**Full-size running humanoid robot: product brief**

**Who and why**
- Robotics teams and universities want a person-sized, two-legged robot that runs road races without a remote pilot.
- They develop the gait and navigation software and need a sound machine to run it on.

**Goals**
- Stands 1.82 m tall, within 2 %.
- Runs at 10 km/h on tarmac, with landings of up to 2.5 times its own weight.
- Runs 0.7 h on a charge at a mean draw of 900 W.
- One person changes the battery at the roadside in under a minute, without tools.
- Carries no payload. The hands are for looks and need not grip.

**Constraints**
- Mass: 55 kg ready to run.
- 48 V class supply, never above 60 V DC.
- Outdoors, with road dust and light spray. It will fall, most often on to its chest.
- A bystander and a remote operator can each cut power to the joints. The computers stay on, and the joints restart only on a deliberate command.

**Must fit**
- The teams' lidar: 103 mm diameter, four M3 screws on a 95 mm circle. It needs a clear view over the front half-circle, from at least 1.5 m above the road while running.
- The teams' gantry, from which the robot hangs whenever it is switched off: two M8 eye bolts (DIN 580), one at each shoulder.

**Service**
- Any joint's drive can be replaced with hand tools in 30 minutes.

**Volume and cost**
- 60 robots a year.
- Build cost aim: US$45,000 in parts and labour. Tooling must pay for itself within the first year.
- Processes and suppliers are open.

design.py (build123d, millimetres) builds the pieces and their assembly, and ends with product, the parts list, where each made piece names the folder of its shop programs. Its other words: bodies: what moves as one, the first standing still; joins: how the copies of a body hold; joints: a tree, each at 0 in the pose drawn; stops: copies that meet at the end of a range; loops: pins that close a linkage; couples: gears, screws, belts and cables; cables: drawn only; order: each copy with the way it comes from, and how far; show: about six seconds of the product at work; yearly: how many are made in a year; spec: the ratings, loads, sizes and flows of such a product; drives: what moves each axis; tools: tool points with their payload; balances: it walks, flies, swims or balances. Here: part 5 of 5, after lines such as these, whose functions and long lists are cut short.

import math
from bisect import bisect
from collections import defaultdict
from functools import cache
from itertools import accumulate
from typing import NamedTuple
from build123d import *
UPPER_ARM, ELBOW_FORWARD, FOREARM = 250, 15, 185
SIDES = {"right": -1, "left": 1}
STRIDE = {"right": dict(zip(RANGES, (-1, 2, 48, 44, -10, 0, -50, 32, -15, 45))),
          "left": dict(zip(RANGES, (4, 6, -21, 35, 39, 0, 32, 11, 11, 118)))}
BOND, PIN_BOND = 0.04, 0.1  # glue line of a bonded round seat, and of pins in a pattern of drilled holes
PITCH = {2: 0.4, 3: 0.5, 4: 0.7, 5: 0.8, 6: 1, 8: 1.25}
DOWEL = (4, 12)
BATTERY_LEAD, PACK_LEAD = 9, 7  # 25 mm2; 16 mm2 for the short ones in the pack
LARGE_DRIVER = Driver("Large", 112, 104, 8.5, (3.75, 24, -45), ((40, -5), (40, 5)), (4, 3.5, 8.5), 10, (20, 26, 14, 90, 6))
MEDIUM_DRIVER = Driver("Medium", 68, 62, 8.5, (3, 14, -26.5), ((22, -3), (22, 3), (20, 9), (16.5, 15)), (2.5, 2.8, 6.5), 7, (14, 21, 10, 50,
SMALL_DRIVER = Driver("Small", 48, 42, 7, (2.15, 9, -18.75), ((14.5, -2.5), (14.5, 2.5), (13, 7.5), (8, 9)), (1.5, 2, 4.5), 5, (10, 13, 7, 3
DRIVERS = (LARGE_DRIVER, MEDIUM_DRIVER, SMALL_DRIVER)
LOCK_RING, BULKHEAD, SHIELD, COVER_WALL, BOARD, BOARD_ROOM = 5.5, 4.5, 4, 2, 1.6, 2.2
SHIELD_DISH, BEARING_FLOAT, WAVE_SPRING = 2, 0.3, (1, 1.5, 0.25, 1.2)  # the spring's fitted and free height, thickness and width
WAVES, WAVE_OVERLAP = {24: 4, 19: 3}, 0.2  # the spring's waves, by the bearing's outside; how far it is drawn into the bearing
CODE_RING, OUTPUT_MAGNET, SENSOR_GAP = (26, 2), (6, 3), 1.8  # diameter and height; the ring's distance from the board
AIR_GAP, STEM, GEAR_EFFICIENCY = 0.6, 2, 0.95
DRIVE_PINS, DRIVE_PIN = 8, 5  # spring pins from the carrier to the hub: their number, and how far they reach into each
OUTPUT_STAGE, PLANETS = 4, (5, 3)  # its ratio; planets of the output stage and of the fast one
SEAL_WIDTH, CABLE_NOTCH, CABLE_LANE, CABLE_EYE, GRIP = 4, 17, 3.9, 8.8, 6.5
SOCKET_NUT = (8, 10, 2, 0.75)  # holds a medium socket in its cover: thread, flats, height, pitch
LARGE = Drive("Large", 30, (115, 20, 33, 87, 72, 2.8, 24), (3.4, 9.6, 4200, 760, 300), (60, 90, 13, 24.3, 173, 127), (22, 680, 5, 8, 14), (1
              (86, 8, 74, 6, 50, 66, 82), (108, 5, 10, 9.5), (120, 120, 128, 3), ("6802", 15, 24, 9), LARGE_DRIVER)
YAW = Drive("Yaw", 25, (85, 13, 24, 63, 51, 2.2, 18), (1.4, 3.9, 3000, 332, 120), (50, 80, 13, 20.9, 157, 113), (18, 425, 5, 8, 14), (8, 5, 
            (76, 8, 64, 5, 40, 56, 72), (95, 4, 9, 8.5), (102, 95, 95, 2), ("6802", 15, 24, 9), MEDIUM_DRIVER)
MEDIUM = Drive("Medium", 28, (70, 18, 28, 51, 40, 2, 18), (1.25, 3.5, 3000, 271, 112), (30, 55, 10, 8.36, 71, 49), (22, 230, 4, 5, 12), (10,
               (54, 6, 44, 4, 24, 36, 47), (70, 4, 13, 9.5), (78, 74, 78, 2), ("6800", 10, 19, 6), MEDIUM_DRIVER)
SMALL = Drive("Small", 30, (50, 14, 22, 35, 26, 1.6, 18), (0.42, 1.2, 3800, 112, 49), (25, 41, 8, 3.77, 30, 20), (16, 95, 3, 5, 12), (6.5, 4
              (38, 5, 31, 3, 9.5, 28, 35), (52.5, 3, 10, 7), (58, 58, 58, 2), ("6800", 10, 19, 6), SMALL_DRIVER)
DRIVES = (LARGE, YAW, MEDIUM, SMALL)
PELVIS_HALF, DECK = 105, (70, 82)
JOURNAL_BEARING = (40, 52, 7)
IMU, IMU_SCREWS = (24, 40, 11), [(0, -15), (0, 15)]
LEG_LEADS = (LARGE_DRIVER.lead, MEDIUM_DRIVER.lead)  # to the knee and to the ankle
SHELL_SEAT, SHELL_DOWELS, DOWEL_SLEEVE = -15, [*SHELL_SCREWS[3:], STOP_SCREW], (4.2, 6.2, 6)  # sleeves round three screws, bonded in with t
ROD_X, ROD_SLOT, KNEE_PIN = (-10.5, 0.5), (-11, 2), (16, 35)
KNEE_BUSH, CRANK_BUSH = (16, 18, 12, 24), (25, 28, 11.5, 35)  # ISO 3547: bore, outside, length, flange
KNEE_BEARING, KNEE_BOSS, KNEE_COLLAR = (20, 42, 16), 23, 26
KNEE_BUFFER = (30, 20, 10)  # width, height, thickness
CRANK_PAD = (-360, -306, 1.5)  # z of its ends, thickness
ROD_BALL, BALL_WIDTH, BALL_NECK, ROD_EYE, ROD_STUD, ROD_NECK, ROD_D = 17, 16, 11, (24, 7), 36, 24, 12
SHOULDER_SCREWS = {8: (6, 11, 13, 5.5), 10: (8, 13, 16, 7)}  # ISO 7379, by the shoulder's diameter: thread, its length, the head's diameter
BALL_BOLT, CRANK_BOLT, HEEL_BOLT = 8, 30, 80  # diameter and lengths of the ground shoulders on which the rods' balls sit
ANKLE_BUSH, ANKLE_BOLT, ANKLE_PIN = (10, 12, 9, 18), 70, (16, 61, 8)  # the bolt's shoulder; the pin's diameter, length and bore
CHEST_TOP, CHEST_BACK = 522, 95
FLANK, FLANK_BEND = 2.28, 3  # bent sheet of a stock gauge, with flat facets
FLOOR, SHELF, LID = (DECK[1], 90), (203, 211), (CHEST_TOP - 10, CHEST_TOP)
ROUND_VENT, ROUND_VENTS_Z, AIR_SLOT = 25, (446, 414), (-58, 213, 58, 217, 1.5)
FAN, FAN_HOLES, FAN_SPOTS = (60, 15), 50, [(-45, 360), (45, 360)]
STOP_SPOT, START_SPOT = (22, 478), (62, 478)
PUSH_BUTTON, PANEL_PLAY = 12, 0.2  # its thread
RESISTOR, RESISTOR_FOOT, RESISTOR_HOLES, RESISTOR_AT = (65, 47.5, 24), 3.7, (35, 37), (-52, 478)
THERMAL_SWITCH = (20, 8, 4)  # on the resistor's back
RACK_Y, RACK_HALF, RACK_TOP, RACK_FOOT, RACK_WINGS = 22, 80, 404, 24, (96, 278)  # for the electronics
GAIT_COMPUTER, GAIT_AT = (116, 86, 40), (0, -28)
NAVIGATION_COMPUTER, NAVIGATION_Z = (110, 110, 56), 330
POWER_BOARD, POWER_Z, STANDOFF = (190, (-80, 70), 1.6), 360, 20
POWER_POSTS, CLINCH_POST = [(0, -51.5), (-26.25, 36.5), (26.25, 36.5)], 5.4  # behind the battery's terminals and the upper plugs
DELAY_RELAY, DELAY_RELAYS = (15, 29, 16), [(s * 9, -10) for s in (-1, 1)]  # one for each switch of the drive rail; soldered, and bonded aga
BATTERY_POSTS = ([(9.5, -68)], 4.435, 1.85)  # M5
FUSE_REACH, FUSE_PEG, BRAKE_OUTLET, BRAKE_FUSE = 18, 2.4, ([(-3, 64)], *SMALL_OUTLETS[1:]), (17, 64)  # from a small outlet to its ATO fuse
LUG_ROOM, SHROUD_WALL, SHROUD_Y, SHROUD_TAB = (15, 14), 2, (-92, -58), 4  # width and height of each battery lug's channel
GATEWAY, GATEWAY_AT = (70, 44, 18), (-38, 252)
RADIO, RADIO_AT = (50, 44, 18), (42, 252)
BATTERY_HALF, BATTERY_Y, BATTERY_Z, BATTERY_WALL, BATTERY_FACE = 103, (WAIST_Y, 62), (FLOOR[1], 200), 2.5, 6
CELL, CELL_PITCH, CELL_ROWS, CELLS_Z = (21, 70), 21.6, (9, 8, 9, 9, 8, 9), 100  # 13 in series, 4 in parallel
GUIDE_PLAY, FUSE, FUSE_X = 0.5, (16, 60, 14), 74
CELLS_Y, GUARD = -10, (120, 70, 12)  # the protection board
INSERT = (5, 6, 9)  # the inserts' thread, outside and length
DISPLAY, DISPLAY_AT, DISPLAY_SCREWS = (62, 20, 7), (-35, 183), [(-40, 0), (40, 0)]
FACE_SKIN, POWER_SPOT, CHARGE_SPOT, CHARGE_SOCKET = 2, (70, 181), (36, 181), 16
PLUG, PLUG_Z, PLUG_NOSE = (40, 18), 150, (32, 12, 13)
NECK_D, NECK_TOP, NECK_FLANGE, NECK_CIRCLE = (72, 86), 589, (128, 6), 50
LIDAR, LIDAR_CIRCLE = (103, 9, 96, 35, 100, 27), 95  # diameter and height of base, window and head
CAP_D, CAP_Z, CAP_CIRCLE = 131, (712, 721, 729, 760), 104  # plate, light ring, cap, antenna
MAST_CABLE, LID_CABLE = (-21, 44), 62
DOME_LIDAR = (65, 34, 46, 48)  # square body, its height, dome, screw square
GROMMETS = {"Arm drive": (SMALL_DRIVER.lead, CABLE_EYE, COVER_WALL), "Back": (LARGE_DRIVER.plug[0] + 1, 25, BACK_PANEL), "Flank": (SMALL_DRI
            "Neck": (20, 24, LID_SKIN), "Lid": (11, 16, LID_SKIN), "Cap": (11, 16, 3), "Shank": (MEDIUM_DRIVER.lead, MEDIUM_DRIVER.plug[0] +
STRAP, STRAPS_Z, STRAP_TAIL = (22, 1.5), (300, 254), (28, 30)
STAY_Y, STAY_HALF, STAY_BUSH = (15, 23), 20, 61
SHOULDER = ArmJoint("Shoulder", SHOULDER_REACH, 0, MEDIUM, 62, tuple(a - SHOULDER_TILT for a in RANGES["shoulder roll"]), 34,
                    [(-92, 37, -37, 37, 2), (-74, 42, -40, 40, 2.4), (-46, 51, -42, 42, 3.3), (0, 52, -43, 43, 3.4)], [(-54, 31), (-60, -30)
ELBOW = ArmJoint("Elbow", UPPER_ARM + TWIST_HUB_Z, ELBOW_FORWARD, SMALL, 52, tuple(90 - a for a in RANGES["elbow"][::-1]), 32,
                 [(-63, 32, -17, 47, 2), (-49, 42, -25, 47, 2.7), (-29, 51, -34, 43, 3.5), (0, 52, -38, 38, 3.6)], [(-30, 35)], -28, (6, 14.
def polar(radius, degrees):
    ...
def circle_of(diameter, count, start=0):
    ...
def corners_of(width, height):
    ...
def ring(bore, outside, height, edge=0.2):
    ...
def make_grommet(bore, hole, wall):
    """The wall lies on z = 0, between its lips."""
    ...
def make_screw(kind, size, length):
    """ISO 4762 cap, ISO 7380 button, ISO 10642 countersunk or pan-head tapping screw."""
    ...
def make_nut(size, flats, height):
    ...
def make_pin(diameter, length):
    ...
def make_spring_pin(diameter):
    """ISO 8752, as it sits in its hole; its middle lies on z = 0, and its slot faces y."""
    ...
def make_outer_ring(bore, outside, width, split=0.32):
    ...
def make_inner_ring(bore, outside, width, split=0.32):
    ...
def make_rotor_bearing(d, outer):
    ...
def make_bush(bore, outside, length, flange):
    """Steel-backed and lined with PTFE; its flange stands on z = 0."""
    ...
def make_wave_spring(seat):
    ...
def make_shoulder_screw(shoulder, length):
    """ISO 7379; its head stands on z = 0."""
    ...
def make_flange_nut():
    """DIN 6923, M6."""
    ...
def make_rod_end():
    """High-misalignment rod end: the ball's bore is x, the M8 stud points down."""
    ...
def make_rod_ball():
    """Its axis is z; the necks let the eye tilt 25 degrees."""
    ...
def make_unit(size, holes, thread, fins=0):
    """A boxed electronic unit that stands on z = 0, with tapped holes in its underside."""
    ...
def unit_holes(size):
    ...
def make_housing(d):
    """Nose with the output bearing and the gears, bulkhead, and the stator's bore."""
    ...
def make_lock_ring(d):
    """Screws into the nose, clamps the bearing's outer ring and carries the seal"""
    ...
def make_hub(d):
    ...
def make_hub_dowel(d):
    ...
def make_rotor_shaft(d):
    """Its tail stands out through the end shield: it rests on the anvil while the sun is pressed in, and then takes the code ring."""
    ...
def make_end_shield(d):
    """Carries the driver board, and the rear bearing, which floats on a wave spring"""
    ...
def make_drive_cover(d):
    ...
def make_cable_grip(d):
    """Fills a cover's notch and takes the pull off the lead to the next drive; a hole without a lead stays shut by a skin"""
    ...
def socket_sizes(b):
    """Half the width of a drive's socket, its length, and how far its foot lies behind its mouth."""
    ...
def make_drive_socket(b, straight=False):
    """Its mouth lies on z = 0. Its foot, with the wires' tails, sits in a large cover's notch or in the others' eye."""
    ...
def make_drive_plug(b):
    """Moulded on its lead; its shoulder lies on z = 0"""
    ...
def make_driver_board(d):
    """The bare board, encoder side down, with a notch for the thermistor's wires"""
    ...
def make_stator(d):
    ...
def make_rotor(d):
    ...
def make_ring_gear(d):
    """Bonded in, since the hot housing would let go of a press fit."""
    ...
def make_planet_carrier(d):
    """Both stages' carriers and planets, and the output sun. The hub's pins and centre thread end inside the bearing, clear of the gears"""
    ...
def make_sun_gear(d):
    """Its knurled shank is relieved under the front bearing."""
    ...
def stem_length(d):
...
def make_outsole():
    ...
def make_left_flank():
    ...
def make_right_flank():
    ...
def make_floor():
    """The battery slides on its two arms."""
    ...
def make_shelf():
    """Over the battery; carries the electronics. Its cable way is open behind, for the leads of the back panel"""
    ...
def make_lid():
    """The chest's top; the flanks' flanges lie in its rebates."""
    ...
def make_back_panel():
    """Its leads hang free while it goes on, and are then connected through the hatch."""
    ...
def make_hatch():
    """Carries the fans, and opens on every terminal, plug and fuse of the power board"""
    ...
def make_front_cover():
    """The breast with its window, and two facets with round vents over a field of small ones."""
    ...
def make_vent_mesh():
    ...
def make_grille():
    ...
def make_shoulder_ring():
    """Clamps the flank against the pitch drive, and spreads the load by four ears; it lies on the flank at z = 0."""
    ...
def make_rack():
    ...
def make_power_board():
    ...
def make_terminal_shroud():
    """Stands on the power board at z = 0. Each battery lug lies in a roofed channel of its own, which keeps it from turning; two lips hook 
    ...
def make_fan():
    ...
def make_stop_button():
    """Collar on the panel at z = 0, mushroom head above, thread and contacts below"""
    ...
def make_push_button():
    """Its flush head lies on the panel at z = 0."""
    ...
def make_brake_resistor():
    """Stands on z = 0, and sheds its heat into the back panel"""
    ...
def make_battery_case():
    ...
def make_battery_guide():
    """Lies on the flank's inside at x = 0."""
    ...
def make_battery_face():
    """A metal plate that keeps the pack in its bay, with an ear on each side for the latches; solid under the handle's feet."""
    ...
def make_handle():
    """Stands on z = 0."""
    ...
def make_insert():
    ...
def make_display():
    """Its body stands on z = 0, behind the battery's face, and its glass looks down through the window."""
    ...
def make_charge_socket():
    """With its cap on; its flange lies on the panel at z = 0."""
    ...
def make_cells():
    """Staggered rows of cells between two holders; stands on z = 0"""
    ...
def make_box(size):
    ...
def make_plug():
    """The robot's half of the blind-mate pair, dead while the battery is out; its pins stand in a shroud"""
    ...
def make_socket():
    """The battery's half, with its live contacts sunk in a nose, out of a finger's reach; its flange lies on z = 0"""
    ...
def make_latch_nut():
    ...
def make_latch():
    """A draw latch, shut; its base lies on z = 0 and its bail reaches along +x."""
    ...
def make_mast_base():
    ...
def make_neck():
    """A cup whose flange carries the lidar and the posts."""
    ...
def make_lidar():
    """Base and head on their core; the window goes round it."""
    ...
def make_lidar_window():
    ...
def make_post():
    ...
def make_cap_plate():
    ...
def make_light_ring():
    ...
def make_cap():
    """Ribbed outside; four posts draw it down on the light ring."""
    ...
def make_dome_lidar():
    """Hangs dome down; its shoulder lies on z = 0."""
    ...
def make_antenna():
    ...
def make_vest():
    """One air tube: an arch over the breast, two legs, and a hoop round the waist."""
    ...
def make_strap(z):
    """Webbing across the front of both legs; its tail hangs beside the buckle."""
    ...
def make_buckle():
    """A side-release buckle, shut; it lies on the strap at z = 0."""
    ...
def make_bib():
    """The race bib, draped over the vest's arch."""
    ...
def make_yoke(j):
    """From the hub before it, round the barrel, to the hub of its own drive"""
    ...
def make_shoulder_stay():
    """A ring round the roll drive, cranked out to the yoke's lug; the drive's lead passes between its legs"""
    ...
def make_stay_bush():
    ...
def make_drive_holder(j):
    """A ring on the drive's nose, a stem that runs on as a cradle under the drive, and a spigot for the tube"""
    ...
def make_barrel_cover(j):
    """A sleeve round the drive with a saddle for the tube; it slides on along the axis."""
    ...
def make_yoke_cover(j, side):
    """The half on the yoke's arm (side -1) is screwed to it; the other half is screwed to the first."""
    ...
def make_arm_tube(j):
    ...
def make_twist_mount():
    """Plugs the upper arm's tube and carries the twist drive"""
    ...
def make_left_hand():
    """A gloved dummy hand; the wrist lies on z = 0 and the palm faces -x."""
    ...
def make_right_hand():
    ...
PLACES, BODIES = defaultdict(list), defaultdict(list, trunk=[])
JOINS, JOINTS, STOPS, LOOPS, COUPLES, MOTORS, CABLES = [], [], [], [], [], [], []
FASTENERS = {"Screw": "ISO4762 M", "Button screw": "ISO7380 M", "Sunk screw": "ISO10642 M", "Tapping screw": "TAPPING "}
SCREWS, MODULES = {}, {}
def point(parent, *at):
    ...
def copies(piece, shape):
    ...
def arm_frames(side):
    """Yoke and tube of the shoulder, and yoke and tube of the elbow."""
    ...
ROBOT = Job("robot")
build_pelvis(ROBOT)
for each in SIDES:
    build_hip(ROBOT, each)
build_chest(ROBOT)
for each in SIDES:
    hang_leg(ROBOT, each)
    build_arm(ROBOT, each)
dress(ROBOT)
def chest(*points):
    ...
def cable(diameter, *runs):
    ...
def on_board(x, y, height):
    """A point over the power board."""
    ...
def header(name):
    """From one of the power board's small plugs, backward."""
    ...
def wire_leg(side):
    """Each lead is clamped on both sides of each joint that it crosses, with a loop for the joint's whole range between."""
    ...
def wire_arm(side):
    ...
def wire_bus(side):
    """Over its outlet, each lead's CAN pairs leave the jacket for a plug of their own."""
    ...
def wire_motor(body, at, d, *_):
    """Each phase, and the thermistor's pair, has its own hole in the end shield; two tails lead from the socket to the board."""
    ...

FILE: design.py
def wire_trunk():
    computer, (post,), (brake,), over = NAVIGATION_Z + NAVIGATION_COMPUTER[1] / 2, BATTERY_POSTS[0], BRAKE_OUTLET[0], CHEST_BACK - RESISTOR[2] / 2
    for side, s in SIDES.items():
        cable(BATTERY_LEAD, chest((s * 8, 80, PLUG_Z + PLUG[1] / 2), (s * 8, 82, 174), (s * 10, 88, 204), (s * 10, 71, 234), on_board(s * post[0], SHROUD_Y[0], 7), on_board(s * post[0], post[1] - 5, 7)))
        cable(3, chest((s * 74, 88, 372), (s * 92, 88, 378), (s * 100, 88, 400), (s * 88, 88, 416), (s * 50, 90, 404), (s * 18, 88, 402), (s * 14, 78, 414), (s * 28, 68, 422)), header(f"{side} fan")[::-1])  # a loop, so that the hatch comes away
        end = RESISTOR_AT[0] + s * RESISTOR[0] / 2
        cable(4, chest(*[on_board(s * BRAKE_OUTLET[1] / 2 - brake[0], brake[1], up) for up in (5, 18)], (end / 2 + 8 * s, over, 444), (end + 10 * s, over, 462), (end, over, RESISTOR_AT[1])))
    cable(4, chest((STOP_SPOT[0], CHEST_BACK - 26, STOP_SPOT[1]), (20, 58, 466), (16, 68, 443)), header("stop button")[::-1])
    cable(3, chest((RESISTOR_AT[0] - THERMAL_SWITCH[0] / 2, CHEST_BACK - RESISTOR[2] - 2, RESISTOR_AT[1]), (-86, 66, 472), (-98, 70, 440), (-93, 65, 425)), header("thermal switch")[::-1])
    cable(3, chest((START_SPOT[0], CHEST_BACK - 16, START_SPOT[1]), (54, 70, 472), (40, 72, 446)), header("start button")[::-1])
    cable(4, header("navigation"), chest((-43, 65, 429), (-32, 63, 439), (-25, 44, 443), (-22, 18, 430), (-14, -2, computer)))
    cable(4, header("gait"), chest((-88, 68, 414), (-102, 50, 401), (-101, 13, 373), (-90, -8, 290), (-78, -16, 238), (-GAIT_COMPUTER[0] / 2, -20, 230)))
    cable(5, header("gateway"), chest((-25, 73, 355), (-20, 71, 310), (-22, 70, 272), (-30, 58, 258), (-32, RACK_Y + FLANK + GATEWAY[2], 256)))
    cable(4, header("radio stop"), chest((24, 72, 353), (20, 72, 310), (22, 70, 272), (30, 58, 258), (32, RACK_Y + FLANK + RADIO[2], 256)))
    cable(4, chest((GATEWAY_AT[0] - GATEWAY[0] / 2, 34, 246), (-89, 29, 240), (-87, 0, 226), (-GAIT_COMPUTER[0] / 2, -4, 222)))
    cable(4, chest((20, -10, NAVIGATION_Z - NAVIGATION_COMPUTER[1] / 2), (20, -10, SHELF[1] + GAIT_COMPUTER[2])))
    cable(3, chest((0, IMU[1] / 2, DECK[0] - 6), (0, 62, DECK[0] - 6), (4, 73, DECK[1]), (19, 66, 119), (23, 65, 160), (20, 66, SHELF[0]), (28, 56, 222), (66, 48, 222), (88, 26, 228), (80, -8, 230), (GAIT_COMPUTER[0] / 2, -20, 230)))
    cable(6, chest((0, 0, NECK_TOP), (0, 0, LID[0]), (6, -8, 440), (10, -12, computer)))
    (x, y), behind = MAST_CABLE, NECK_FLANGE[0] / 2 + 8
    way = [(x, y, CAP_Z[0] + 6), (x, y, CAP_Z[0] - 4), (x + 4, behind - 6, 660), (x + 8, behind, NECK_TOP), (0, LID_CABLE, CHEST_TOP + 4), (0, LID_CABLE, LID[0] + 2), (-14, 24, 470), (-26, -12, computer)]
    down = lambda u, v: chest(*[(a + u, b + v, z) for a, b, z in way])  # the leads of the dome lidar, the antenna and the light ring run down the mast side by side
    cable(6, chest((-12, DOME_LIDAR[0] / 2, CAP_Z[2] + 8)), down(2, 0))
    cable(3, chest((0, 0, CAP_Z[3]), (0, 8, CAP_Z[3] - 6), (-16, 34, CAP_Z[3] - 9), (x - 3, y - 2, CAP_Z[2] + 6)), down(-3, -2))
    cable(3, chest((*polar(CAP_D / 2 - 3, 114), CAP_Z[1] + 6)), down(-3, 2))
    top = CELLS_Z + CELL[1] + 4
    for s in SIDES.values():
        cable(PACK_LEAD, chest((s * 30, CELLS_Y + GUARD[1] / 2, top + 6), (s * 27, 44, top + 7), (s * 19, 55, top - 1), (s * 10, 55.3, PLUG_Z + 8), (s * 7, BATTERY_Y[1] - 4.5, PLUG_Z)))
    cable(PACK_LEAD, chest((-86, CELLS_Y, top), (-74, CELLS_Y, top + 5), (-GUARD[0] / 2, CELLS_Y, top + 6)))
    cable(PACK_LEAD, chest((92, CELLS_Y + 14, top + 1), (91, CELLS_Y - 6, top + 6), (FUSE_X + FUSE[0] / 2, CELLS_Y - 20, top + 8)))
    cable(PACK_LEAD, chest((FUSE_X - FUSE[0] / 2, CELLS_Y + 20, top + 6), (GUARD[0] / 2, CELLS_Y + 20, top + 6)))
    for size, (x, z), y, to in ((3, DISPLAY_AT, 3, DISPLAY_AT[0]), (5, CHARGE_SPOT, 6, CHARGE_SPOT[0]), (3, POWER_SPOT, 12, 52)):
        cable(size, chest((x, BATTERY_Y[0] + y, z), (to, CELLS_Y - GUARD[1] / 2, top + 6)))
    cable(3, chest((0, CELLS_Y + GUARD[1] / 2, top + 6), (0, 46, top + 6), (0, 55, top - 6), (0, BATTERY_Y[1] - 4.5, PLUG_Z)))


for each in SIDES:
    wire_leg(each)
    wire_arm(each)
wire_trunk()
for each in MODULES.values():
    wire_motor(*each)
for each in SIDES:
    wire_bus(each)


# ================================================================ product
ALLOY, SHEET, STEEL, NYLON = "aluminium 7075-T6", "aluminium 5052-H32", "alloy steel 42CrMo4", "PA12"
WHITE, BLACK, BRIGHT = "white paint", "black anodised", "aluminium"


def made(material, finish, *names):
    return {name: {"folder": name.lower().replace(" ", "_"), "material": material, "finish": finish} for name in names}


def bought(name, material, finish, grams=None, **more):
    return {"bought": name, "material": material, "finish": finish, **({"grams": grams} if grams else {}), **more}


def thread(size, start, end, male=False, pitch=None):
    return {"male": male, "d": size, "pitch": pitch or PITCH[size], "from": list(start), "to": list(end)}


def tapped(holes, size=3, depth=8):
    return [thread(size, (u, v, 0), (u, v, depth)) for u, v in holes]


def bearing_pieces(piece, name, grams=None):
    return {f"{piece} {part} ring": bought(name, "bearing steel 100Cr6", "steel", grams[k]) if grams else {"bought": name} for k, part in enumerate(("outer", "inner"))}


def drive_pieces(d):
    size, (bore, outside, width, load, *ring_grams), grams = d.name, d.bearing, d.gears[1]
    motor = f"frameless torque motor {d.motor[0]} x {d.motor[1]}, 48 V, {d.rating[0]} N m rated, {d.rating[1]} N m peak, {d.rating[2]} rpm"
    gears = f"planetary gear set {outside - 4} x {d.gears[0]}, two stages, {d.ratio}:1, {PLANETS[0]} output planets, {d.teeth[2]} N m peak, hardened and ground, knurled sun shank"
    pieces = {**made(ALLOY, BLACK, f"{size} housing", f"{size} lock ring", f"{size} drive cover"), **made(ALLOY, BRIGHT, f"{size} hub", f"{size} end shield", f"{size} rotor shaft"),
              **bearing_pieces(f"{size} output bearing", f"crossed roller bearing {bore} x {outside} x {width}, {load} kN", ring_grams),
              f"{size} stator": bought(motor, "copper", "copper", d.rating[3]), f"{size} rotor": bought(motor, "steel C45", "steel", d.rating[4]),
              f"{size} ring gear": bought(gears, STEEL, "steel", round(0.28 * grams)), f"{size} sun gear": bought(gears, STEEL, "steel"),
              f"{size} planet carrier": bought(gears, STEEL, "steel", round(0.7 * grams), threads=[thread(d.gears[3], (0, 0, d.z_gears + d.gears[3]), (0, 0, d.z_gears - 1))]),
              f"{size} seal": {"bought": f"shaft seal {d.hub[5]} x {d.hub[6]} x {SEAL_WIDTH}, NBR", "material": "rubber NBR", "finish": "black rubber"},
              f"Drive pin {d.gears[2]}": bought(f"slotted spring pin ISO 8752 {d.gears[2]} x {2 * DRIVE_PIN}, heavy duty", "spring steel", "blackened steel"),
              f"{size} encoder stem": {"bought": f"ISO2338 {STEM}x{stem_length(d)}"}, f"Hub dowel {d.hub[3]}": {"bought": f"ISO2338 {d.hub[3]}x{2 * d.hub[3]}"}}
    pieces[f"{size} housing"]["threads"] = [thread(outside + 2, (0, 0, d.z_nose), (0, 0, d.z_bearing + 1.5), pitch=1)]
    pieces[f"{size} lock ring"]["threads"] = [thread(outside + 2, (0, 0, d.z_nose), (0, 0, d.z_bearing), True, 1)]
    return pieces


def connector(b, kind, grams):
    (half, _, foot), (size, _, high, pitch) = socket_sizes(b), SOCKET_NUT
    threads = {"threads": [thread(size, (-half, 0, -foot), (-half - COVER_WALL - high, 0, -foot), True, pitch)]} if b is MEDIUM_DRIVER and kind != "plug" else {}
    return bought(f"keyed push-pull {kind} {b.plug[0]} mm, 2 poles of {b.plug[4]} mm, 60 V {b.plug[3]} A, 4 signal contacts", "PA6-GF30", "black plastic", grams, **threads)


def bush(size, grams):
    return bought("flanged composite bush {} x {} x {}, flange {}".format(*size), "mild steel strip with sintered bronze and PTFE lining", "steel", grams)


def shoulder_screw(shoulder, length, grams):
    size, threaded, *_ = SHOULDER_SCREWS[shoulder]
    return bought(f"shoulder screw ISO 7379 {shoulder} x {length}, M{size}", STEEL, "blackened steel", grams, threads=[thread(size, (0, 0, -length), (0, 0, -length - threaded), True)])


def panel_threads(size, length, male, pitch=1):
    return {"threads": [thread(size, (0, 0, 0), (0, 0, -length if male else length), male, pitch)]}


PIECES = {name: entry for d in DRIVES for name, entry in drive_pieces(d).items()}
ROD_END = "rod end M8 male, 8 mm bore, 25 degrees"
SPINNING_LIDAR = "lidar, 16 lines, 12 V 8 W"
PIECES |= {
    "Roll drive housing": {**PIECES["Large housing"], "finish": BRIGHT},
    **made("FR4", "green", "Large driver board", "Medium driver board", "Small driver board", "Power board"),
    **made(ALLOY, BLACK, "Deck", "Drive plate", "Front plate", "Knee cap", "Ankle crank", "Ankle cross", "Upper ankle rod", "Lower ankle rod", "Foot bracket", "Foot plate", "Shoulder ring", "Mast base", "Neck", "Post", "Cap plate"),
    **made(ALLOY, BRIGHT, "Yaw carrier", "Journal", "Hip bracket", "Knee crank", "Crank cap", "Knee rod", "Shoulder yoke", "Elbow yoke", "Shoulder drive holder", "Elbow drive holder"),
    **made(ALLOY, WHITE, "Left thigh frame", "Right thigh frame", "Left thigh shell", "Right thigh shell", "Left shank", "Right shank", "Floor", "Shelf", "Lid", "Twist mount", "Shoulder stay"),
    **made("aluminium 6061-T6", WHITE, "Upper arm tube", "Forearm tube", "Battery face"),
    **made(SHEET, WHITE, "Left flank", "Right flank", "Back panel", "Hatch", "Hip cover"),
    **made(SHEET, BRIGHT, "Rack"),
    **made(SHEET, BLACK, "Grille"),
    **made(STEEL, "blackened steel", "Knee axle", "Ankle pin"),
    **made(STEEL, "steel", "Crank race"),
    **made(NYLON, "white plastic", "Front cover", "Battery case", *(f"{j.name} {part}" for j in (SHOULDER, ELBOW) for part in ("sleeve", "yoke cover", "lid"))),
    **made(NYLON, "black plastic", "Cable guide", "Lead saddle", "Terminal shroud", "Battery guide", "Battery handle", "Cap", "Left hand", "Right hand"),
    **made("foam", "white plastic", "Midsole"),
    **made("rubber NR", "black rubber", "Outsole"),
    **{name: {"bought": f"{FASTENERS[kind]}{size}x{length}"} for name, (kind, size, length) in SCREWS.items()},
    **{f"Rotor magnet {d.shaft[1]}": bought(f"magnetic code ring {CODE_RING[0]} x {d.tail} x {CODE_RING[1]}, 20 poles like the motor, on a steel hub", "steel C45", "nickel") for d in (LARGE, SMALL)},
    **{f"Wave spring {d.shaft[2]}": bought(f"wave washer for preloading a {d.shaft[2]} mm ball bearing, {WAVES[d.shaft[2]]} waves, free height {WAVE_SPRING[1]}, about 20 N at a height of {WAVE_SPRING[0]}", "spring steel", "steel", flexible=True) for d in (LARGE, SMALL)},
    **{f"{b.name} drive {half}": connector(b, kind, grams) for b, grams in zip(DRIVERS, (20, 8, 4)) for half, kind in (("plug", "plug"), ("socket", "angled socket"))},
    "Twist drive socket": connector(SMALL_DRIVER, "straight socket", 4),
    "Socket nut": bought(f"panel nut M{SOCKET_NUT[0]} x {SOCKET_NUT[3]}", "brass C360", "nickel", 0.6, **panel_threads(SOCKET_NUT[0], SOCKET_NUT[2], False, SOCKET_NUT[3])),
    **bearing_pieces("Bearing 6802", "BEARING 6802"), **bearing_pieces("Bearing 6800", "BEARING 6800"),
    **bearing_pieces("Knee bearing", "double-row angular contact ball bearing 3004-2RS, 20 x 42 x 16, 9.6 kN static", (55, 35)),
    **bearing_pieces("Journal bearing", "thin-section ball bearing 6808-2RS, 40 x 52 x 7", (18, 15)),
    "Output magnet": bought(f"ring magnet {OUTPUT_MAGNET[0]} x {STEM} x {OUTPUT_MAGNET[1]}, magnetised across, neodymium", "steel C45", "nickel", 0.6),
    "Dowel": {"bought": f"ISO2338 {DOWEL[0]}x{DOWEL[1]}"},
    "Stay dowel": {"bought": f"ISO2338 {DOWEL[0]}x{2 * DOWEL[0]}"},
    "Mount dowel": {"bought": f"ISO2338 {LARGE.mount[1]}x{2 * LARGE.mount[1]}"},
    "Stay bush": bought(f"plain polymer bush {SMALL.shell[0]} x {STAY_BUSH} x {STAY_Y[1] - STAY_Y[0]}, dry running", "acetal (POM)", "black plastic"),
    "Knee pin": bought(f"hardened dowel pin ISO 8734 {KNEE_PIN[0]} x {KNEE_PIN[1]}", "bearing steel 100Cr6", "steel", 55),
    "Knee bush": bush(KNEE_BUSH, 6.3), "Crank bush": bush(CRANK_BUSH, 14.7), "Ankle bush": bush(ANKLE_BUSH, 3.4), "Fork bush": bush(KNEE_BUSH, 6.3),
    "Ankle journal": shoulder_screw(ANKLE_BUSH[0], ANKLE_BOLT, 57) | {"finish": "steel"}, "Crank bolt": shoulder_screw(BALL_BOLT, CRANK_BOLT, 19), "Heel bolt": shoulder_screw(BALL_BOLT, HEEL_BOLT, 39),
    "Flange nut": bought("serrated flange nut M6, class 8, zinc plated, DIN 6923", "steel C45", "zinc steel", 3.8, threads=tapped([(0, 0)], 6, 6)),
    "Nut M4": {"bought": "ISO4032 M4"}, "Ankle nut": {"bought": "ISO4032 M8"},
    "Rod end": bought(ROD_END, STEEL, "steel", 24, threads=[thread(8, (0, 0, -14), (0, 0, -ROD_STUD), True)]),
    "Rod end ball": bought(ROD_END, "bearing steel 100Cr6", "steel", 12),
    "Handle insert": {"bought": f"INSERT M{INSERT[0]}x{INSERT[2]}"},
    "Latch nut": {"bought": "CLINCH M3"},
    **{f"{name} grommet": {"bought": f"rubber grommet, bore {bore}, for a hole of {hole} in a wall of {wall}", "material": "rubber EPDM", "finish": "black rubber"} for name, (bore, hole, wall) in GROMMETS.items()},
    "Medium cable grip": bought(f"split grommet for cables of {MEDIUM_DRIVER.lead} and {SMALL_DRIVER.lead} mm", "rubber EPDM", "black rubber"),
    "Shank grommet": bought(f"split cable bush for a cable of {MEDIUM_DRIVER.lead} mm", "rubber EPDM", "black rubber"),
    "Thigh grommet": bought("split grommet for cables of {} and {} mm".format(*LEG_LEADS), "rubber EPDM", "black rubber"),
    "Cable clip": bought(f"P-clip for a cable of {MEDIUM_DRIVER.lead} mm", "PA6", "black plastic", 1),
    "Twin cable clip": bought("P-clip for cables of {} and {} mm".format(*LEG_LEADS), "PA6", "black plastic", 2),
    "Vent mesh": bought(f"wire mesh disc {ROUND_VENT} mm", "stainless steel 304", "steel", 1),
    "Knee buffer": bought("polyurethane buffer block {} x {} x {}, 90 Shore A".format(*KNEE_BUFFER), "TPU", "black rubber"),
    "Crank pad": bought(f"self-adhesive polyurethane strip {CRANK_PAD[2]} mm, 90 Shore A", "TPU", "white plastic"),
    "Dowel sleeve": bought(f"hardened dowel sleeve {DOWEL_SLEEVE[0]} x {DOWEL_SLEEVE[1]} x {DOWEL_SLEEVE[2]}", "bearing steel 100Cr6", "steel", 0.8),
    "Battery fuse": bought("bolt-down fuse 58 V 150 A in its holder", "PA6-GF30", "black plastic", 30),
    "Jam nut": {"bought": "ISO4035 M8"},
    "Clinch standoff": bought(f"self-clinching standoff M3 x {STANDOFF + FLANK:.0f}, flush head", "free-cutting steel 11SMnPb30", "zinc steel", 3, threads=tapped([(0, 0)], depth=STANDOFF + FLANK)),
    "Standoff": bought(f"hexagon standoff M3 x {STANDOFF}", "brass C360", "brass", 3.3, threads=tapped([(0, 0)], depth=STANDOFF)),
    "Inertial unit": bought("inertial measurement unit, 5 V 0.5 W", ALLOY, BLACK, 20, threads=tapped(IMU_SCREWS)),
    "Gait computer": bought("embedded x86 computer, 12 V 35 W", ALLOY, BLACK, 420, threads=tapped(unit_holes(GAIT_COMPUTER))),
    "Navigation computer": bought("embedded GPU computer, 12 V 60 W", ALLOY, BLACK, 700, threads=tapped(unit_holes(NAVIGATION_COMPUTER))),
    "Bus gateway": bought("EtherCAT to four-channel CAN FD gateway, terminated, with two analogue and two digital inputs, 5 V 2 W", ALLOY, BLACK, 60, threads=tapped(unit_holes(GATEWAY))),
    "Radio stop": bought("radio stop receiver with two relays, 12 V 1 W", "ABS", "black plastic", 40, threads=tapped(unit_holes(RADIO))),
    "Delay relay": bought("off-delay relay for a circuit board, 12 V 0.5 W, set to 3 s, with a second contact that opens at once", "PBT-GF30", "black plastic", 12),
    "Fan": bought("fan 60 x 15, 12 V 2 W", "PBT-GF30", "black plastic", 41, threads=tapped(corners_of(FAN_HOLES, FAN_HOLES), 4, FAN[1])),
    "Stop button": bought("emergency stop button 16 mm, 2 NC, 3 A", "PC", "#c0281e plastic", 20, **panel_threads(16, 9.5, True)),

    **{f"{name} nut": bought("panel nut M16 x 1", "brass C360", "nickel", 3, **panel_threads(16, 3, False)) for name in ("Stop button", "Charge socket")},
    **{f"{name} button": bought(f"sealed push button M{PUSH_BUTTON} with leads, {kind}, 2 A", "stainless steel 304", "steel", 8, **panel_threads(PUSH_BUTTON, 12, True, 0.75)) for name, kind in (("Power", "latching"), ("Start", "momentary"))},
    "Button nut": bought(f"panel nut M{PUSH_BUTTON} x 0.75", "brass C360", "nickel", 1, **panel_threads(PUSH_BUTTON, 2.5, False, 0.75)),
    "Charge socket": bought("panel socket GX16 with sunk contacts and a cap, 2 poles, 10 A", "PA6-GF30", "white plastic", 12, **panel_threads(CHARGE_SOCKET, 8, True)),
    "Brake resistor": bought("aluminium-housed brake resistor 1.5 ohm, 100 W, 2.5 kJ a pulse, with a thermal switch that opens at 90 C", ALLOY, BRIGHT, 120),
    "Cells": bought("lithium-ion pack 13S4P of 21700 cells with thermistors, 46.8 V 16 Ah, 180 A", "steel DC01", "#3a6fb0 plastic", 3700),
    "Cell guard": bought("battery protection board 13S with switch input, precharge and charge port, 100 A, 200 A peak", ALLOY, BLACK, 150),
    "Charge display": bought("battery charge display, 48 V", "PC", "black plastic", 15, threads=tapped(DISPLAY_SCREWS, depth=DISPLAY[2])),
    "Battery plug": bought("shrouded blind-mate power plug, floating 1.5 mm, 2 poles and 2 pilots, 60 V 120 A", "PA6-GF30", "black plastic", 30, threads=tapped(unit_holes(PLUG))),
    "Battery socket": bought("touch-proof blind-mate power socket, 2 poles and 2 pilots, 60 V 120 A", "PA6-GF30", "black plastic", 18),
    "Battery latch": bought("draw latch with wire bail, 70 mm", "stainless steel 304", "steel", 35),
    "Lidar": bought(SPINNING_LIDAR, ALLOY, BRIGHT, 760, threads=tapped(circle_of(LIDAR_CIRCLE, 4, 45), depth=7)),
    "Lidar window": bought(SPINNING_LIDAR, "PC", "#141a26 plastic", 30),
    "Dome lidar": bought("dome lidar 360 x 59 degrees, 12 V 6.5 W", ALLOY, "#1d3f8f plastic", 265, threads=tapped(corners_of(DOME_LIDAR[3], DOME_LIDAR[3]), depth=7)),
    "Light ring": bought("LED status ring 131 mm, blue, 12 V 2 W", "PC", "#2358d8 plastic", 15),
    "Antenna": bought("satellite antenna 116 mm, active, 5 V", "ABS", "black plastic", 70),
    "Vest": bought("inflatable bumper vest, coated fabric", "fabric", "#f4eef0 plastic", 250),
    **{name: bought(f"webbing strap {STRAP[0]} mm, {name.split()[0].lower()}", "fabric", "#1f56c4 plastic", 12) for name in ("Upper strap", "Lower strap")},
    "Buckle": bought("side-release buckle 25 mm", "acetal (POM)", "white plastic", 9),
    "Bib": bought("race bib", "fabric", "#4f6fd0 plastic", 8),
}

# One running cycle of the right side, in eight phases from the landing; the left side is half a cycle behind, as are the arms.
# No phase turns a knee by more than 45 degrees or an ankle by more than 40, so that their drives can follow.
GAIT = {"hip roll": (-1, -3, 0, 4, 4, 3, 2, 0), "hip yaw": (2, 0, 2, 6, 6, 2, -4, -2), "hip pitch": (48, 34, 4, -24, -21, 8, 46, 62), "knee": (44, 60, 48, 22, 45, 90, 108, 70),
        "ankle pitch": (-10, -26, -26, 14, 39, 20, 0, -12), "ankle roll": (0, 4, 2, -3, 0, 0, 5, 3), "shoulder pitch": (-50, -30, 0, 24, 32, 16, -14, -42),
        "shoulder roll": (32, 28, 20, 14, 11, 16, 24, 30), "arm twist": (-15, -10, 0, 8, 11, 6, -4, -12), "elbow": (45, 60, 85, 108, 118, 100, 72, 52)}


def gait_move(phase):
    return {f"{side} {name}": angles[(phase + 2 + 2 * s) % 8] - STRIDE[side][name] for side, s in SIDES.items() for name, angles in GAIT.items()}


if __name__ == "__main__":
    assembly = Compound(children=[
        *copies("Drive plate", make_drive_plate()),  # Drive plate
        *copies("Roll drive housing", make_housing(LARGE)),  # Roll drive housing
        *copies("Large stator", make_stator(LARGE)),  # Large stator
        *copies("Large rotor shaft", make_rotor_shaft(LARGE)),  # Large rotor shaft
        *copies("Large rotor", make_rotor(LARGE)),  # Large rotor
        *copies("Bearing 6802 outer ring", make_rotor_bearing(LARGE, outer=True)),  # Bearing 6802 outer ring
        *copies("Bearing 6802 inner ring", make_rotor_bearing(LARGE, outer=False)),  # Bearing 6802 inner ring
        *copies("Large end shield", make_end_shield(LARGE)),  # Large end shield
        *copies("Wave spring 24", make_wave_spring(LARGE.shaft[2])),  # Wave spring 24
        *copies("Rotor magnet 15", ring(LARGE.tail, *CODE_RING)),  # Rotor magnet 15
        *copies("Large ring gear", make_ring_gear(LARGE)),  # Large ring gear
        *copies("Large planet carrier", make_planet_carrier(LARGE)),  # Large planet carrier
        *copies("Large sun gear", make_sun_gear(LARGE)),  # Large sun gear
        *copies("Large output bearing outer ring", make_outer_ring(*LARGE.bearing[:3], 0.53)),  # Large output bearing outer ring
        *copies("Large output bearing inner ring", make_inner_ring(*LARGE.bearing[:3], 0.53)),  # Large output bearing inner ring
        *copies("Large lock ring", make_lock_ring(LARGE)),  # Large lock ring
        *copies("Large seal", ring(*LARGE.hub[5:], SEAL_WIDTH)),  # Large seal
        *copies("Large hub", make_hub(LARGE)),  # Large hub
        *copies("Drive pin 5", make_spring_pin(LARGE.gears[2])),  # Drive pin 5
        *copies("Hub dowel 6", make_hub_dowel(LARGE)),  # Hub dowel 6
        *copies("Large encoder stem", make_pin(STEM, stem_length(LARGE))),  # Large encoder stem
        *copies("Output magnet", ring(STEM + BOND, *OUTPUT_MAGNET)),  # Output magnet
        *copies("Large driver board", make_driver_board(LARGE)),  # Large driver board
        *copies("Large drive cover", make_drive_cover(LARGE)),  # Large drive cover
        *copies("Large drive socket", make_drive_socket(LARGE_DRIVER)),  # Large drive socket
        *copies("Large drive plug", make_drive_plug(LARGE_DRIVER)),  # Large drive plug
        *copies("Yaw carrier", make_yaw_carrier()),  # Yaw carrier
        *copies("Yaw housing", make_housing(YAW)),  # Yaw housing
        *copies("Yaw stator", make_stator(YAW)),  # Yaw stator
        *copies("Yaw rotor shaft", make_rotor_shaft(YAW)),  # Yaw rotor shaft
        *copies("Yaw rotor", make_rotor(YAW)),  # Yaw rotor
        *copies("Yaw end shield", make_end_shield(YAW)),  # Yaw end shield
        *copies("Yaw ring gear", make_ring_gear(YAW)),  # Yaw ring gear
        *copies("Yaw planet carrier", make_planet_carrier(YAW)),  # Yaw planet carrier
        *copies("Yaw sun gear", make_sun_gear(YAW)),  # Yaw sun gear
        *copies("Yaw output bearing outer ring", make_outer_ring(*YAW.bearing[:3], 0.53)),  # Yaw output bearing outer ring
        *copies("Yaw output bearing inner ring", make_inner_ring(*YAW.bearing[:3], 0.53)),  # Yaw output bearing inner ring
        *copies("Yaw lock ring", make_lock_ring(YAW)),  # Yaw lock ring
        *copies("Yaw seal", ring(*YAW.hub[5:], SEAL_WIDTH)),  # Yaw seal
        *copies("Yaw hub", make_hub(YAW)),  # Yaw hub
        *copies("Hub dowel 5", make_hub_dowel(YAW)),  # Hub dowel 5
        *copies("Yaw encoder stem", make_pin(STEM, stem_length(YAW))),  # Yaw encoder stem
        *copies("Medium driver board", make_driver_board(MEDIUM)),  # Medium driver board
        *copies("Yaw drive cover", make_drive_cover(YAW)),  # Yaw drive cover
        *copies("Front plate", make_front_plate()),  # Front plate
        *copies("Journal bearing outer ring", make_outer_ring(*JOURNAL_BEARING, 0.53)),  # Journal bearing outer ring
        *copies("Journal bearing inner ring", make_inner_ring(*JOURNAL_BEARING, 0.53)),  # Journal bearing inner ring
        *copies("Journal", make_journal()),  # Journal
        *copies("Dowel", make_pin(*DOWEL)),  # Dowel
        *copies("Deck", make_deck()),  # Deck
        *copies("Inertial unit", make_unit(IMU, IMU_SCREWS, 3)),  # Inertial unit
        *copies("Hip bracket", make_hip_bracket()),  # Hip bracket
        *copies("Cable guide", make_cable_guide()),  # Cable guide
        *copies("Large housing", make_housing(LARGE)),  # Large housing
        *copies("Floor", make_floor()),  # Floor
        *copies("Right flank", make_right_flank()),  # Right flank
        *copies("Latch nut", make_latch_nut()),  # Latch nut
        *copies("Battery guide", make_battery_guide()),  # Battery guide
        *copies("Flank grommet", make_grommet(*GROMMETS["Flank"])),  # Flank grommet
        *copies("Medium housing", make_housing(MEDIUM)),  # Medium housing
        *copies("Medium stator", make_stator(MEDIUM)),  # Medium stator
        *copies("Medium rotor shaft", make_rotor_shaft(MEDIUM)),  # Medium rotor shaft
        *copies("Medium rotor", make_rotor(MEDIUM)),  # Medium rotor
        *copies("Bearing 6800 outer ring", make_rotor_bearing(SMALL, outer=True)),  # Bearing 6800 outer ring
        *copies("Bearing 6800 inner ring", make_rotor_bearing(SMALL, outer=False)),  # Bearing 6800 inner ring
        *copies("Medium end shield", make_end_shield(MEDIUM)),  # Medium end shield
        *copies("Wave spring 19", make_wave_spring(SMALL.shaft[2])),  # Wave spring 19
        *copies("Rotor magnet 10", ring(SMALL.tail, *CODE_RING)),  # Rotor magnet 10
        *copies("Medium ring gear", make_ring_gear(MEDIUM)),  # Medium ring gear
        *copies("Medium planet carrier", make_planet_carrier(MEDIUM)),  # Medium planet carrier
        *copies("Medium sun gear", make_sun_gear(MEDIUM)),  # Medium sun gear
        *copies("Medium output bearing outer ring", make_outer_ring(*MEDIUM.bearing[:3], 0.53)),  # Medium output bearing outer ring
        *copies("Medium output bearing inner ring", make_inner_ring(*MEDIUM.bearing[:3], 0.53)),  # Medium output bearing inner ring
        *copies("Medium lock ring", make_lock_ring(MEDIUM)),  # Medium lock ring
        *copies("Medium seal", ring(*MEDIUM.hub[5:], SEAL_WIDTH)),  # Medium seal
        *copies("Medium hub", make_hub(MEDIUM)),  # Medium hub
        *copies("Drive pin 4", make_spring_pin(MEDIUM.gears[2])),  # Drive pin 4
        *copies("Hub dowel 4", make_hub_dowel(MEDIUM)),  # Hub dowel 4
        *copies("Medium encoder stem", make_pin(STEM, stem_length(MEDIUM))),  # Medium encoder stem
        *copies("Small driver board", make_driver_board(SMALL)),  # Small driver board
        *copies("Medium cable grip", make_cable_grip(MEDIUM)),  # Medium cable grip
        *copies("Medium drive cover", make_drive_cover(MEDIUM)),  # Medium drive cover
        *copies("Medium drive socket", make_drive_socket(MEDIUM_DRIVER)),  # Medium drive socket
        *copies("Medium drive plug", make_drive_plug(MEDIUM_DRIVER)),  # Medium drive plug
        *copies("Shoulder ring", make_shoulder_ring()),  # Shoulder ring
        *copies("Left flank", make_left_flank()),  # Left flank
        *copies("Shelf", make_shelf()),  # Shelf
        *copies("Rack", make_rack()),  # Rack
        *copies("Bus gateway", make_unit(GATEWAY, unit_holes(GATEWAY), 3)),  # Bus gateway
        *copies("Radio stop", make_unit(RADIO, unit_holes(RADIO), 3)),  # Radio stop
        *copies("Gait computer", make_unit(GAIT_COMPUTER, unit_holes(GAIT_COMPUTER), 3, 11)),  # Gait computer
        *copies("Navigation computer", make_unit(NAVIGATION_COMPUTER, unit_holes(NAVIGATION_COMPUTER), 3, 11)),  # Navigation computer
        *copies("Standoff", make_nut(3, 5.5, STANDOFF)),  # Standoff
        *copies("Clinch standoff", ring(3, CLINCH_POST, STANDOFF + FLANK)),  # Clinch standoff
        *copies("Power board", make_power_board()),  # Power board
        *copies("Delay relay", make_box(DELAY_RELAY)),  # Delay relay
        *copies("Cap plate", make_cap_plate()),  # Cap plate
        *copies("Cap grommet", make_grommet(*GROMMETS["Cap"])),  # Cap grommet
        *copies("Post", make_post()),  # Post
        *copies("Dome lidar", make_dome_lidar()),  # Dome lidar
        *copies("Light ring", make_light_ring()),  # Light ring
        *copies("Cap", make_cap()),  # Cap
        *copies("Antenna", make_antenna()),  # Antenna
        *copies("Neck", make_neck()),  # Neck
        *copies("Lidar", make_lidar()),  # Lidar
        *copies("Lidar window", make_lidar_window()),  # Lidar window
        *copies("Mast base", make_mast_base()),  # Mast base
        *copies("Lid", make_lid()),  # Lid
        *copies("Neck grommet", make_grommet(*GROMMETS["Neck"])),  # Neck grommet
        *copies("Lid grommet", make_grommet(*GROMMETS["Lid"])),  # Lid grommet
        *copies("Back panel", make_back_panel()),  # Back panel
        *copies("Hatch", make_hatch()),  # Hatch
        *copies("Terminal shroud", make_terminal_shroud()),  # Terminal shroud
        *copies("Back grommet", make_grommet(*GROMMETS["Back"])),  # Back grommet
        *copies("Fan", make_fan()),  # Fan
        *copies("Battery socket", make_socket()),  # Battery socket
        *copies("Stop button", make_stop_button()),  # Stop button
        *copies("Stop button nut", make_nut(16, 19, 3)),  # Stop button nut
        *copies("Start button", make_push_button()),  # Start button
        *copies("Button nut", make_nut(PUSH_BUTTON, 14, 2.5)),  # Button nut
        *copies("Brake resistor", make_brake_resistor()),  # Brake resistor
        *copies("Nut M4", make_nut(4, 7, 3.2)),  # Nut M4
        *copies("Front cover", make_front_cover()),  # Front cover
        *copies("Grille", make_grille()),  # Grille
        *copies("Vent mesh", make_vent_mesh()),  # Vent mesh
        *copies("Battery case", make_battery_case()),  # Battery case
        *copies("Battery plug", make_plug()),  # Battery plug
        *copies("Cells", make_cells()),  # Cells
        *copies("Cell guard", make_box(GUARD)),  # Cell guard
        *copies("Battery fuse", make_box(FUSE)),  # Battery fuse
        *copies("Battery face", make_battery_face()),  # Battery face
        *copies("Charge display", make_display()),  # Charge display
        *copies("Power button", make_push_button()),  # Power button
        *copies("Charge socket", make_charge_socket()),  # Charge socket
        *copies("Charge socket nut", make_nut(CHARGE_SOCKET, 19, 3)),  # Charge socket nut
        *copies("Battery handle", make_handle()),  # Battery handle
        *copies("Handle insert", make_insert()),  # Handle insert
        *copies("Battery latch", make_latch()),  # Battery latch
        *copies("Right thigh frame", make_right_thigh_frame()),  # Right thigh frame
        *copies("Knee crank", make_knee_crank()),  # Knee crank
        *copies("Crank race", make_crank_race()),  # Crank race
        *copies("Knee axle", make_knee_axle()),  # Knee axle
        *copies("Knee bearing outer ring", make_outer_ring(*KNEE_BEARING)),  # Knee bearing outer ring
        *copies("Knee bearing inner ring", make_inner_ring(*KNEE_BEARING)),  # Knee bearing inner ring
        *copies("Right shank", make_right_shank()),  # Right shank
        *copies("Ankle bush", make_bush(*ANKLE_BUSH)),  # Ankle bush
        *copies("Foot bracket", make_foot_bracket()),  # Foot bracket
        *copies("Foot plate", make_foot_plate()),  # Foot plate
        *copies("Midsole", make_midsole()),  # Midsole
        *copies("Outsole", make_outsole()),  # Outsole
        *copies("Ankle cross", make_ankle_cross()),  # Ankle cross
        *copies("Ankle journal", make_shoulder_screw(ANKLE_BUSH[0], ANKLE_BOLT)),  # Ankle journal
        *copies("Ankle pin", make_ankle_pin()),  # Ankle pin
        *copies("Ankle nut", make_nut(8, 13, 6.8)),  # Ankle nut
        *copies("Fork bush", make_bush(*KNEE_BUSH)),  # Fork bush
        *copies("Crank bolt", make_shoulder_screw(BALL_BOLT, CRANK_BOLT)),  # Crank bolt
        *copies("Heel bolt", make_shoulder_screw(BALL_BOLT, HEEL_BOLT)),  # Heel bolt
        *copies("Flange nut", make_flange_nut()),  # Flange nut
        *copies("Upper ankle rod", make_ankle_rod("upper")),  # Upper ankle rod
        *copies("Jam nut", make_nut(8, 13, 4)),  # Jam nut
        *copies("Rod end", make_rod_end()),  # Rod end
        *copies("Rod end ball", make_rod_ball()),  # Rod end ball
        *copies("Ankle crank", make_ankle_crank()),  # Ankle crank
        *copies("Lower ankle rod", make_ankle_rod("lower")),  # Lower ankle rod
        *copies("Knee rod", make_knee_rod()),  # Knee rod
        *copies("Crank bush", make_bush(*CRANK_BUSH)),  # Crank bush
        *copies("Knee bush", make_bush(*KNEE_BUSH)),  # Knee bush
        *copies("Knee pin", make_pin(*KNEE_PIN)),  # Knee pin
        *copies("Crank cap", make_crank_cap()),  # Crank cap
        *copies("Dowel sleeve", ring(*DOWEL_SLEEVE)),  # Dowel sleeve
        *copies("Right thigh shell", make_right_thigh_shell()),  # Right thigh shell
        *copies("Knee cap", make_knee_cap()),  # Knee cap
        *copies("Knee buffer", make_knee_buffer()),  # Knee buffer
        *copies("Crank pad", make_crank_pad()),  # Crank pad
        *copies("Mount dowel", make_pin(LARGE.mount[1], 2 * LARGE.mount[1])),  # Mount dowel
        *copies("Hip cover", make_hip_cover()),  # Hip cover
        *copies("Lead saddle", make_lead_saddle()),  # Lead saddle
        *copies("Twin cable clip", make_cable_clip(*LEG_LEADS)),  # Twin cable clip
        *copies("Cable clip", make_cable_clip(MEDIUM_DRIVER.lead)),  # Cable clip
        *copies("Thigh grommet", make_thigh_grommet()),  # Thigh grommet
        *copies("Shank grommet", make_grommet(*GROMMETS["Shank"])),  # Shank grommet
        *copies("Elbow drive holder", make_drive_holder(ELBOW)),  # Elbow drive holder
        *copies("Small housing", make_housing(SMALL)),  # Small housing
        *copies("Small stator", make_stator(SMALL)),  # Small stator
        *copies("Small rotor shaft", make_rotor_shaft(SMALL)),  # Small rotor shaft
        *copies("Small rotor", make_rotor(SMALL)),  # Small rotor
        *copies("Small end shield", make_end_shield(SMALL)),  # Small end shield
        *copies("Small ring gear", make_ring_gear(SMALL)),  # Small ring gear
        *copies("Small planet carrier", make_planet_carrier(SMALL)),  # Small planet carrier
        *copies("Small sun gear", make_sun_gear(SMALL)),  # Small sun gear
        *copies("Small output bearing outer ring", make_outer_ring(*SMALL.bearing[:3], 0.53)),  # Small output bearing outer ring
        *copies("Small output bearing inner ring", make_inner_ring(*SMALL.bearing[:3], 0.53)),  # Small output bearing inner ring
        *copies("Small lock ring", make_lock_ring(SMALL)),  # Small lock ring
        *copies("Small seal", ring(*SMALL.hub[5:], SEAL_WIDTH)),  # Small seal
        *copies("Small hub", make_hub(SMALL)),  # Small hub
        *copies("Drive pin 3", make_spring_pin(SMALL.gears[2])),  # Drive pin 3
        *copies("Hub dowel 3", make_hub_dowel(SMALL)),  # Hub dowel 3
        *copies("Small encoder stem", make_pin(STEM, stem_length(SMALL))),  # Small encoder stem
        *copies("Small drive cover", make_drive_cover(SMALL)),  # Small drive cover
        *copies("Small drive socket", make_drive_socket(SMALL_DRIVER)),  # Small drive socket
        *copies("Small drive plug", make_drive_plug(SMALL_DRIVER)),  # Small drive plug
        *copies("Twist drive socket", make_drive_socket(SMALL_DRIVER, straight=True)),  # Twist drive socket
        *copies("Arm drive grommet", make_grommet(*GROMMETS["Arm drive"])),  # Arm drive grommet
        *copies("Elbow sleeve", make_barrel_cover(ELBOW)),  # Elbow sleeve
        *copies("Forearm tube", make_arm_tube(ELBOW)),  # Forearm tube
        *copies("Right hand", make_right_hand()),  # Right hand
        *copies("Shoulder drive holder", make_drive_holder(SHOULDER)),  # Shoulder drive holder
        *copies("Shoulder sleeve", make_barrel_cover(SHOULDER)),  # Shoulder sleeve
        *copies("Upper arm tube", make_arm_tube(SHOULDER)),  # Upper arm tube
        *copies("Twist mount", make_twist_mount()),  # Twist mount
        *copies("Elbow yoke", make_yoke(ELBOW)),  # Elbow yoke
        *copies("Elbow yoke cover", make_yoke_cover(ELBOW, -1)),  # Elbow yoke cover
        *copies("Elbow lid", make_yoke_cover(ELBOW, 1)),  # Elbow lid
        *copies("Shoulder yoke", make_yoke(SHOULDER)),  # Shoulder yoke
        *copies("Shoulder stay", make_shoulder_stay()),  # Shoulder stay
        *copies("Stay bush", make_stay_bush()),  # Stay bush
        *copies("Stay dowel", make_pin(DOWEL[0], 2 * DOWEL[0])),  # Stay dowel
        *copies("Socket nut", make_nut(*SOCKET_NUT[:3])),  # Socket nut
        *copies("Shoulder yoke cover", make_yoke_cover(SHOULDER, -1)),  # Shoulder yoke cover
        *copies("Shoulder lid", make_yoke_cover(SHOULDER, 1)),  # Shoulder lid
        *copies("Left thigh frame", make_left_thigh_frame()),  # Left thigh frame
        *copies("Left shank", make_left_shank()),  # Left shank
        *copies("Left thigh shell", make_left_thigh_shell()),  # Left thigh shell
        *copies("Left hand", make_left_hand()),  # Left hand
        *copies("Vest", make_vest()),  # Vest
        *copies("Upper strap", make_strap(STRAPS_Z[0])),  # Upper strap
        *copies("Buckle", make_buckle()),  # Buckle
        *copies("Lower strap", make_strap(STRAPS_Z[1])),  # Lower strap
        *copies("Bib", make_bib()),  # Bib
        *copies("Button screw M3x6", make_screw("Button screw", 3, 6)),  # Button screw M3x6
        *copies("Button screw M3x8", make_screw("Button screw", 3, 8)),  # Button screw M3x8
        *copies("Button screw M3x10", make_screw("Button screw", 3, 10)),  # Button screw M3x10
        *copies("Button screw M3x16", make_screw("Button screw", 3, 16)),  # Button screw M3x16
        *copies("Button screw M4x10", make_screw("Button screw", 4, 10)),  # Button screw M4x10
        *copies("Button screw M5x10", make_screw("Button screw", 5, 10)),  # Button screw M5x10
        *copies("Button screw M5x16", make_screw("Button screw", 5, 16)),  # Button screw M5x16
        *copies("Screw M2x5", make_screw("Screw", 2, 5)),  # Screw M2x5
        *copies("Screw M2x14", make_screw("Screw", 2, 14)),  # Screw M2x14
        *copies("Screw M2x16", make_screw("Screw", 2, 16)),  # Screw M2x16
        *copies("Screw M3x5", make_screw("Screw", 3, 5)),  # Screw M3x5
        *copies("Screw M3x6", make_screw("Screw", 3, 6)),  # Screw M3x6
        *copies("Screw M3x8", make_screw("Screw", 3, 8)),  # Screw M3x8
        *copies("Screw M3x12", make_screw("Screw", 3, 12)),  # Screw M3x12
        *copies("Screw M3x14", make_screw("Screw", 3, 14)),  # Screw M3x14
        *copies("Screw M3x16", make_screw("Screw", 3, 16)),  # Screw M3x16
        *copies("Screw M3x25", make_screw("Screw", 3, 25)),  # Screw M3x25
        *copies("Screw M4x10", make_screw("Screw", 4, 10)),  # Screw M4x10
        *copies("Screw M4x14", make_screw("Screw", 4, 14)),  # Screw M4x14
        *copies("Screw M4x20", make_screw("Screw", 4, 20)),  # Screw M4x20
        *copies("Screw M4x45", make_screw("Screw", 4, 45)),  # Screw M4x45
        *copies("Screw M5x12", make_screw("Screw", 5, 12)),  # Screw M5x12
        *copies("Screw M5x16", make_screw("Screw", 5, 16)),  # Screw M5x16
        *copies("Screw M5x25", make_screw("Screw", 5, 25)),  # Screw M5x25
        *copies("Screw M6x16", make_screw("Screw", 6, 16)),  # Screw M6x16
        *copies("Screw M8x14", make_screw("Screw", 8, 14)),  # Screw M8x14
        *copies("Sunk screw M3x10", make_screw("Sunk screw", 3, 10)),  # Sunk screw M3x10
        *copies("Sunk screw M4x10", make_screw("Sunk screw", 4, 10)),  # Sunk screw M4x10
        *copies("Sunk screw M4x12", make_screw("Sunk screw", 4, 12)),  # Sunk screw M4x12
        *copies("Sunk screw M5x16", make_screw("Sunk screw", 5, 16)),  # Sunk screw M5x16
        *copies("Sunk screw M6x12", make_screw("Sunk screw", 6, 12)),  # Sunk screw M6x12
        *copies("Sunk screw M6x16", make_screw("Sunk screw", 6, 16)),  # Sunk screw M6x16
        *copies("Sunk screw M8x16", make_screw("Sunk screw", 8, 16)),  # Sunk screw M8x16
        *copies("Tapping screw 2.9x6.5", make_screw("Tapping screw", 2.9, 6.5)),  # Tapping screw 2.9x6.5
        *copies("Tapping screw 2.9x9.5", make_screw("Tapping screw", 2.9, 9.5)),  # Tapping screw 2.9x9.5
        *copies("Tapping screw 2.9x13", make_screw("Tapping screw", 2.9, 13)),  # Tapping screw 2.9x13
        *copies("Tapping screw 2.9x16", make_screw("Tapping screw", 2.9, 16)),  # Tapping screw 2.9x16
    ])

product = {
    "name": "Tiangong Ultra running humanoid",
    "yearly": 60,
    "pieces": PIECES,
    "bodies": dict(BODIES),
    # Screws, lock rings, journals and rod ends go in with thread locker.
    "joins": JOINS,
    "joints": JOINTS,
    "stops": STOPS,
    "loops": LOOPS,
    "couples": COUPLES,
    # Both ankle motors work both ankle axes through their rods; each axis names one motor and is rated for the pair at mid-stroke
    # The controller keeps the ranges and holds the limbs apart. It lifts the toe as the knee folds past 110 degrees (95 with the foot rolled outward), where the upper rod end nears the thigh.
    # When the rail is cut, each driver lives on what its sinking joint generates and shorts its phases, so that the legs fold slowly; the knees end on their buffers.
    # It holds the knee rod's force to 10 kN: the knee has its full peak torque from 21 to 115 degrees, and less toward its ends.
    "drives": MOTORS,
    "tools": [{"on": f"{side.title()} hand-1", "at": point(arm_frames(side)[3], 0, 0, -FOREARM - 80), "payload_kg": 0} for side in SIDES],
    "balances": True,
    # The guard is the main switch: it precharges and closes only while the power button is on and the pilot contacts are mated.
    #   48 V drive rail, 100 A, through two banks of four MOSFETs in series. Each bank has its own driver, relay, delay relay, contact of the stop button and relay of the radio, so that either
    #     stops the drives and leaves the rest on; the gateway reads the voltage behind each, and only the start button closes them again. Over 55.7 V a chopper loads the rail with the brake resistor,
    #     which has its own 15 A fuse, and a thermal switch in the feed of both stop chains.
    #     Each delay relay tells the gateway at once that its chain has opened, and cuts its bank 3 s later, whatever the controller does.
    #     Hip roll, hip pitch and knee: 88 A peak, each on its own lead of 6 mm2 in PTFE with 90 A plugs, fused at 80 A. Hip yaw: 26 A peak, 2.5 mm2, 25 A.
    #     Lower and upper ankle drive: 46 A peak together, 2.5 mm2 in PTFE with 50 A plugs, fused at 40 A.
    #     Each arm: 2.5 mm2 to the shoulder pitch and 1.5 mm2 with 30 A plugs on to roll, twist and elbow, fused at 30 A. The controller shares the pack's current out among the drives.
    #     Each limb's CAN FD bus runs out and back in each lead; a solder jumper sets the 120 ohms on its last board, the upper ankle's or the elbow's.
    #     Each motor, its thermistor and its two encoders hang on the driver board of their own module; there are no brakes.
    #   Three 12 V rails of 5 A: the navigation computer; the gait computer; both fans, the radio stop, the delay relays and, by way of the navigation computer's lead, lidars and light ring.
    #   5 V, 3 A: the gateway of the four CAN buses. The inertial unit and the antenna are fed by the computers that read them.
    "cables": CABLES,
    "order": ROBOT.steps,
    "show": [{"move": gait_move(phase), "seconds": 0.375, "steady": True} for phase in range(1, 17)],
    "spec": {"grams": 55000, "volts": 48, "watts": 900, "run_hours": 0.7},
}
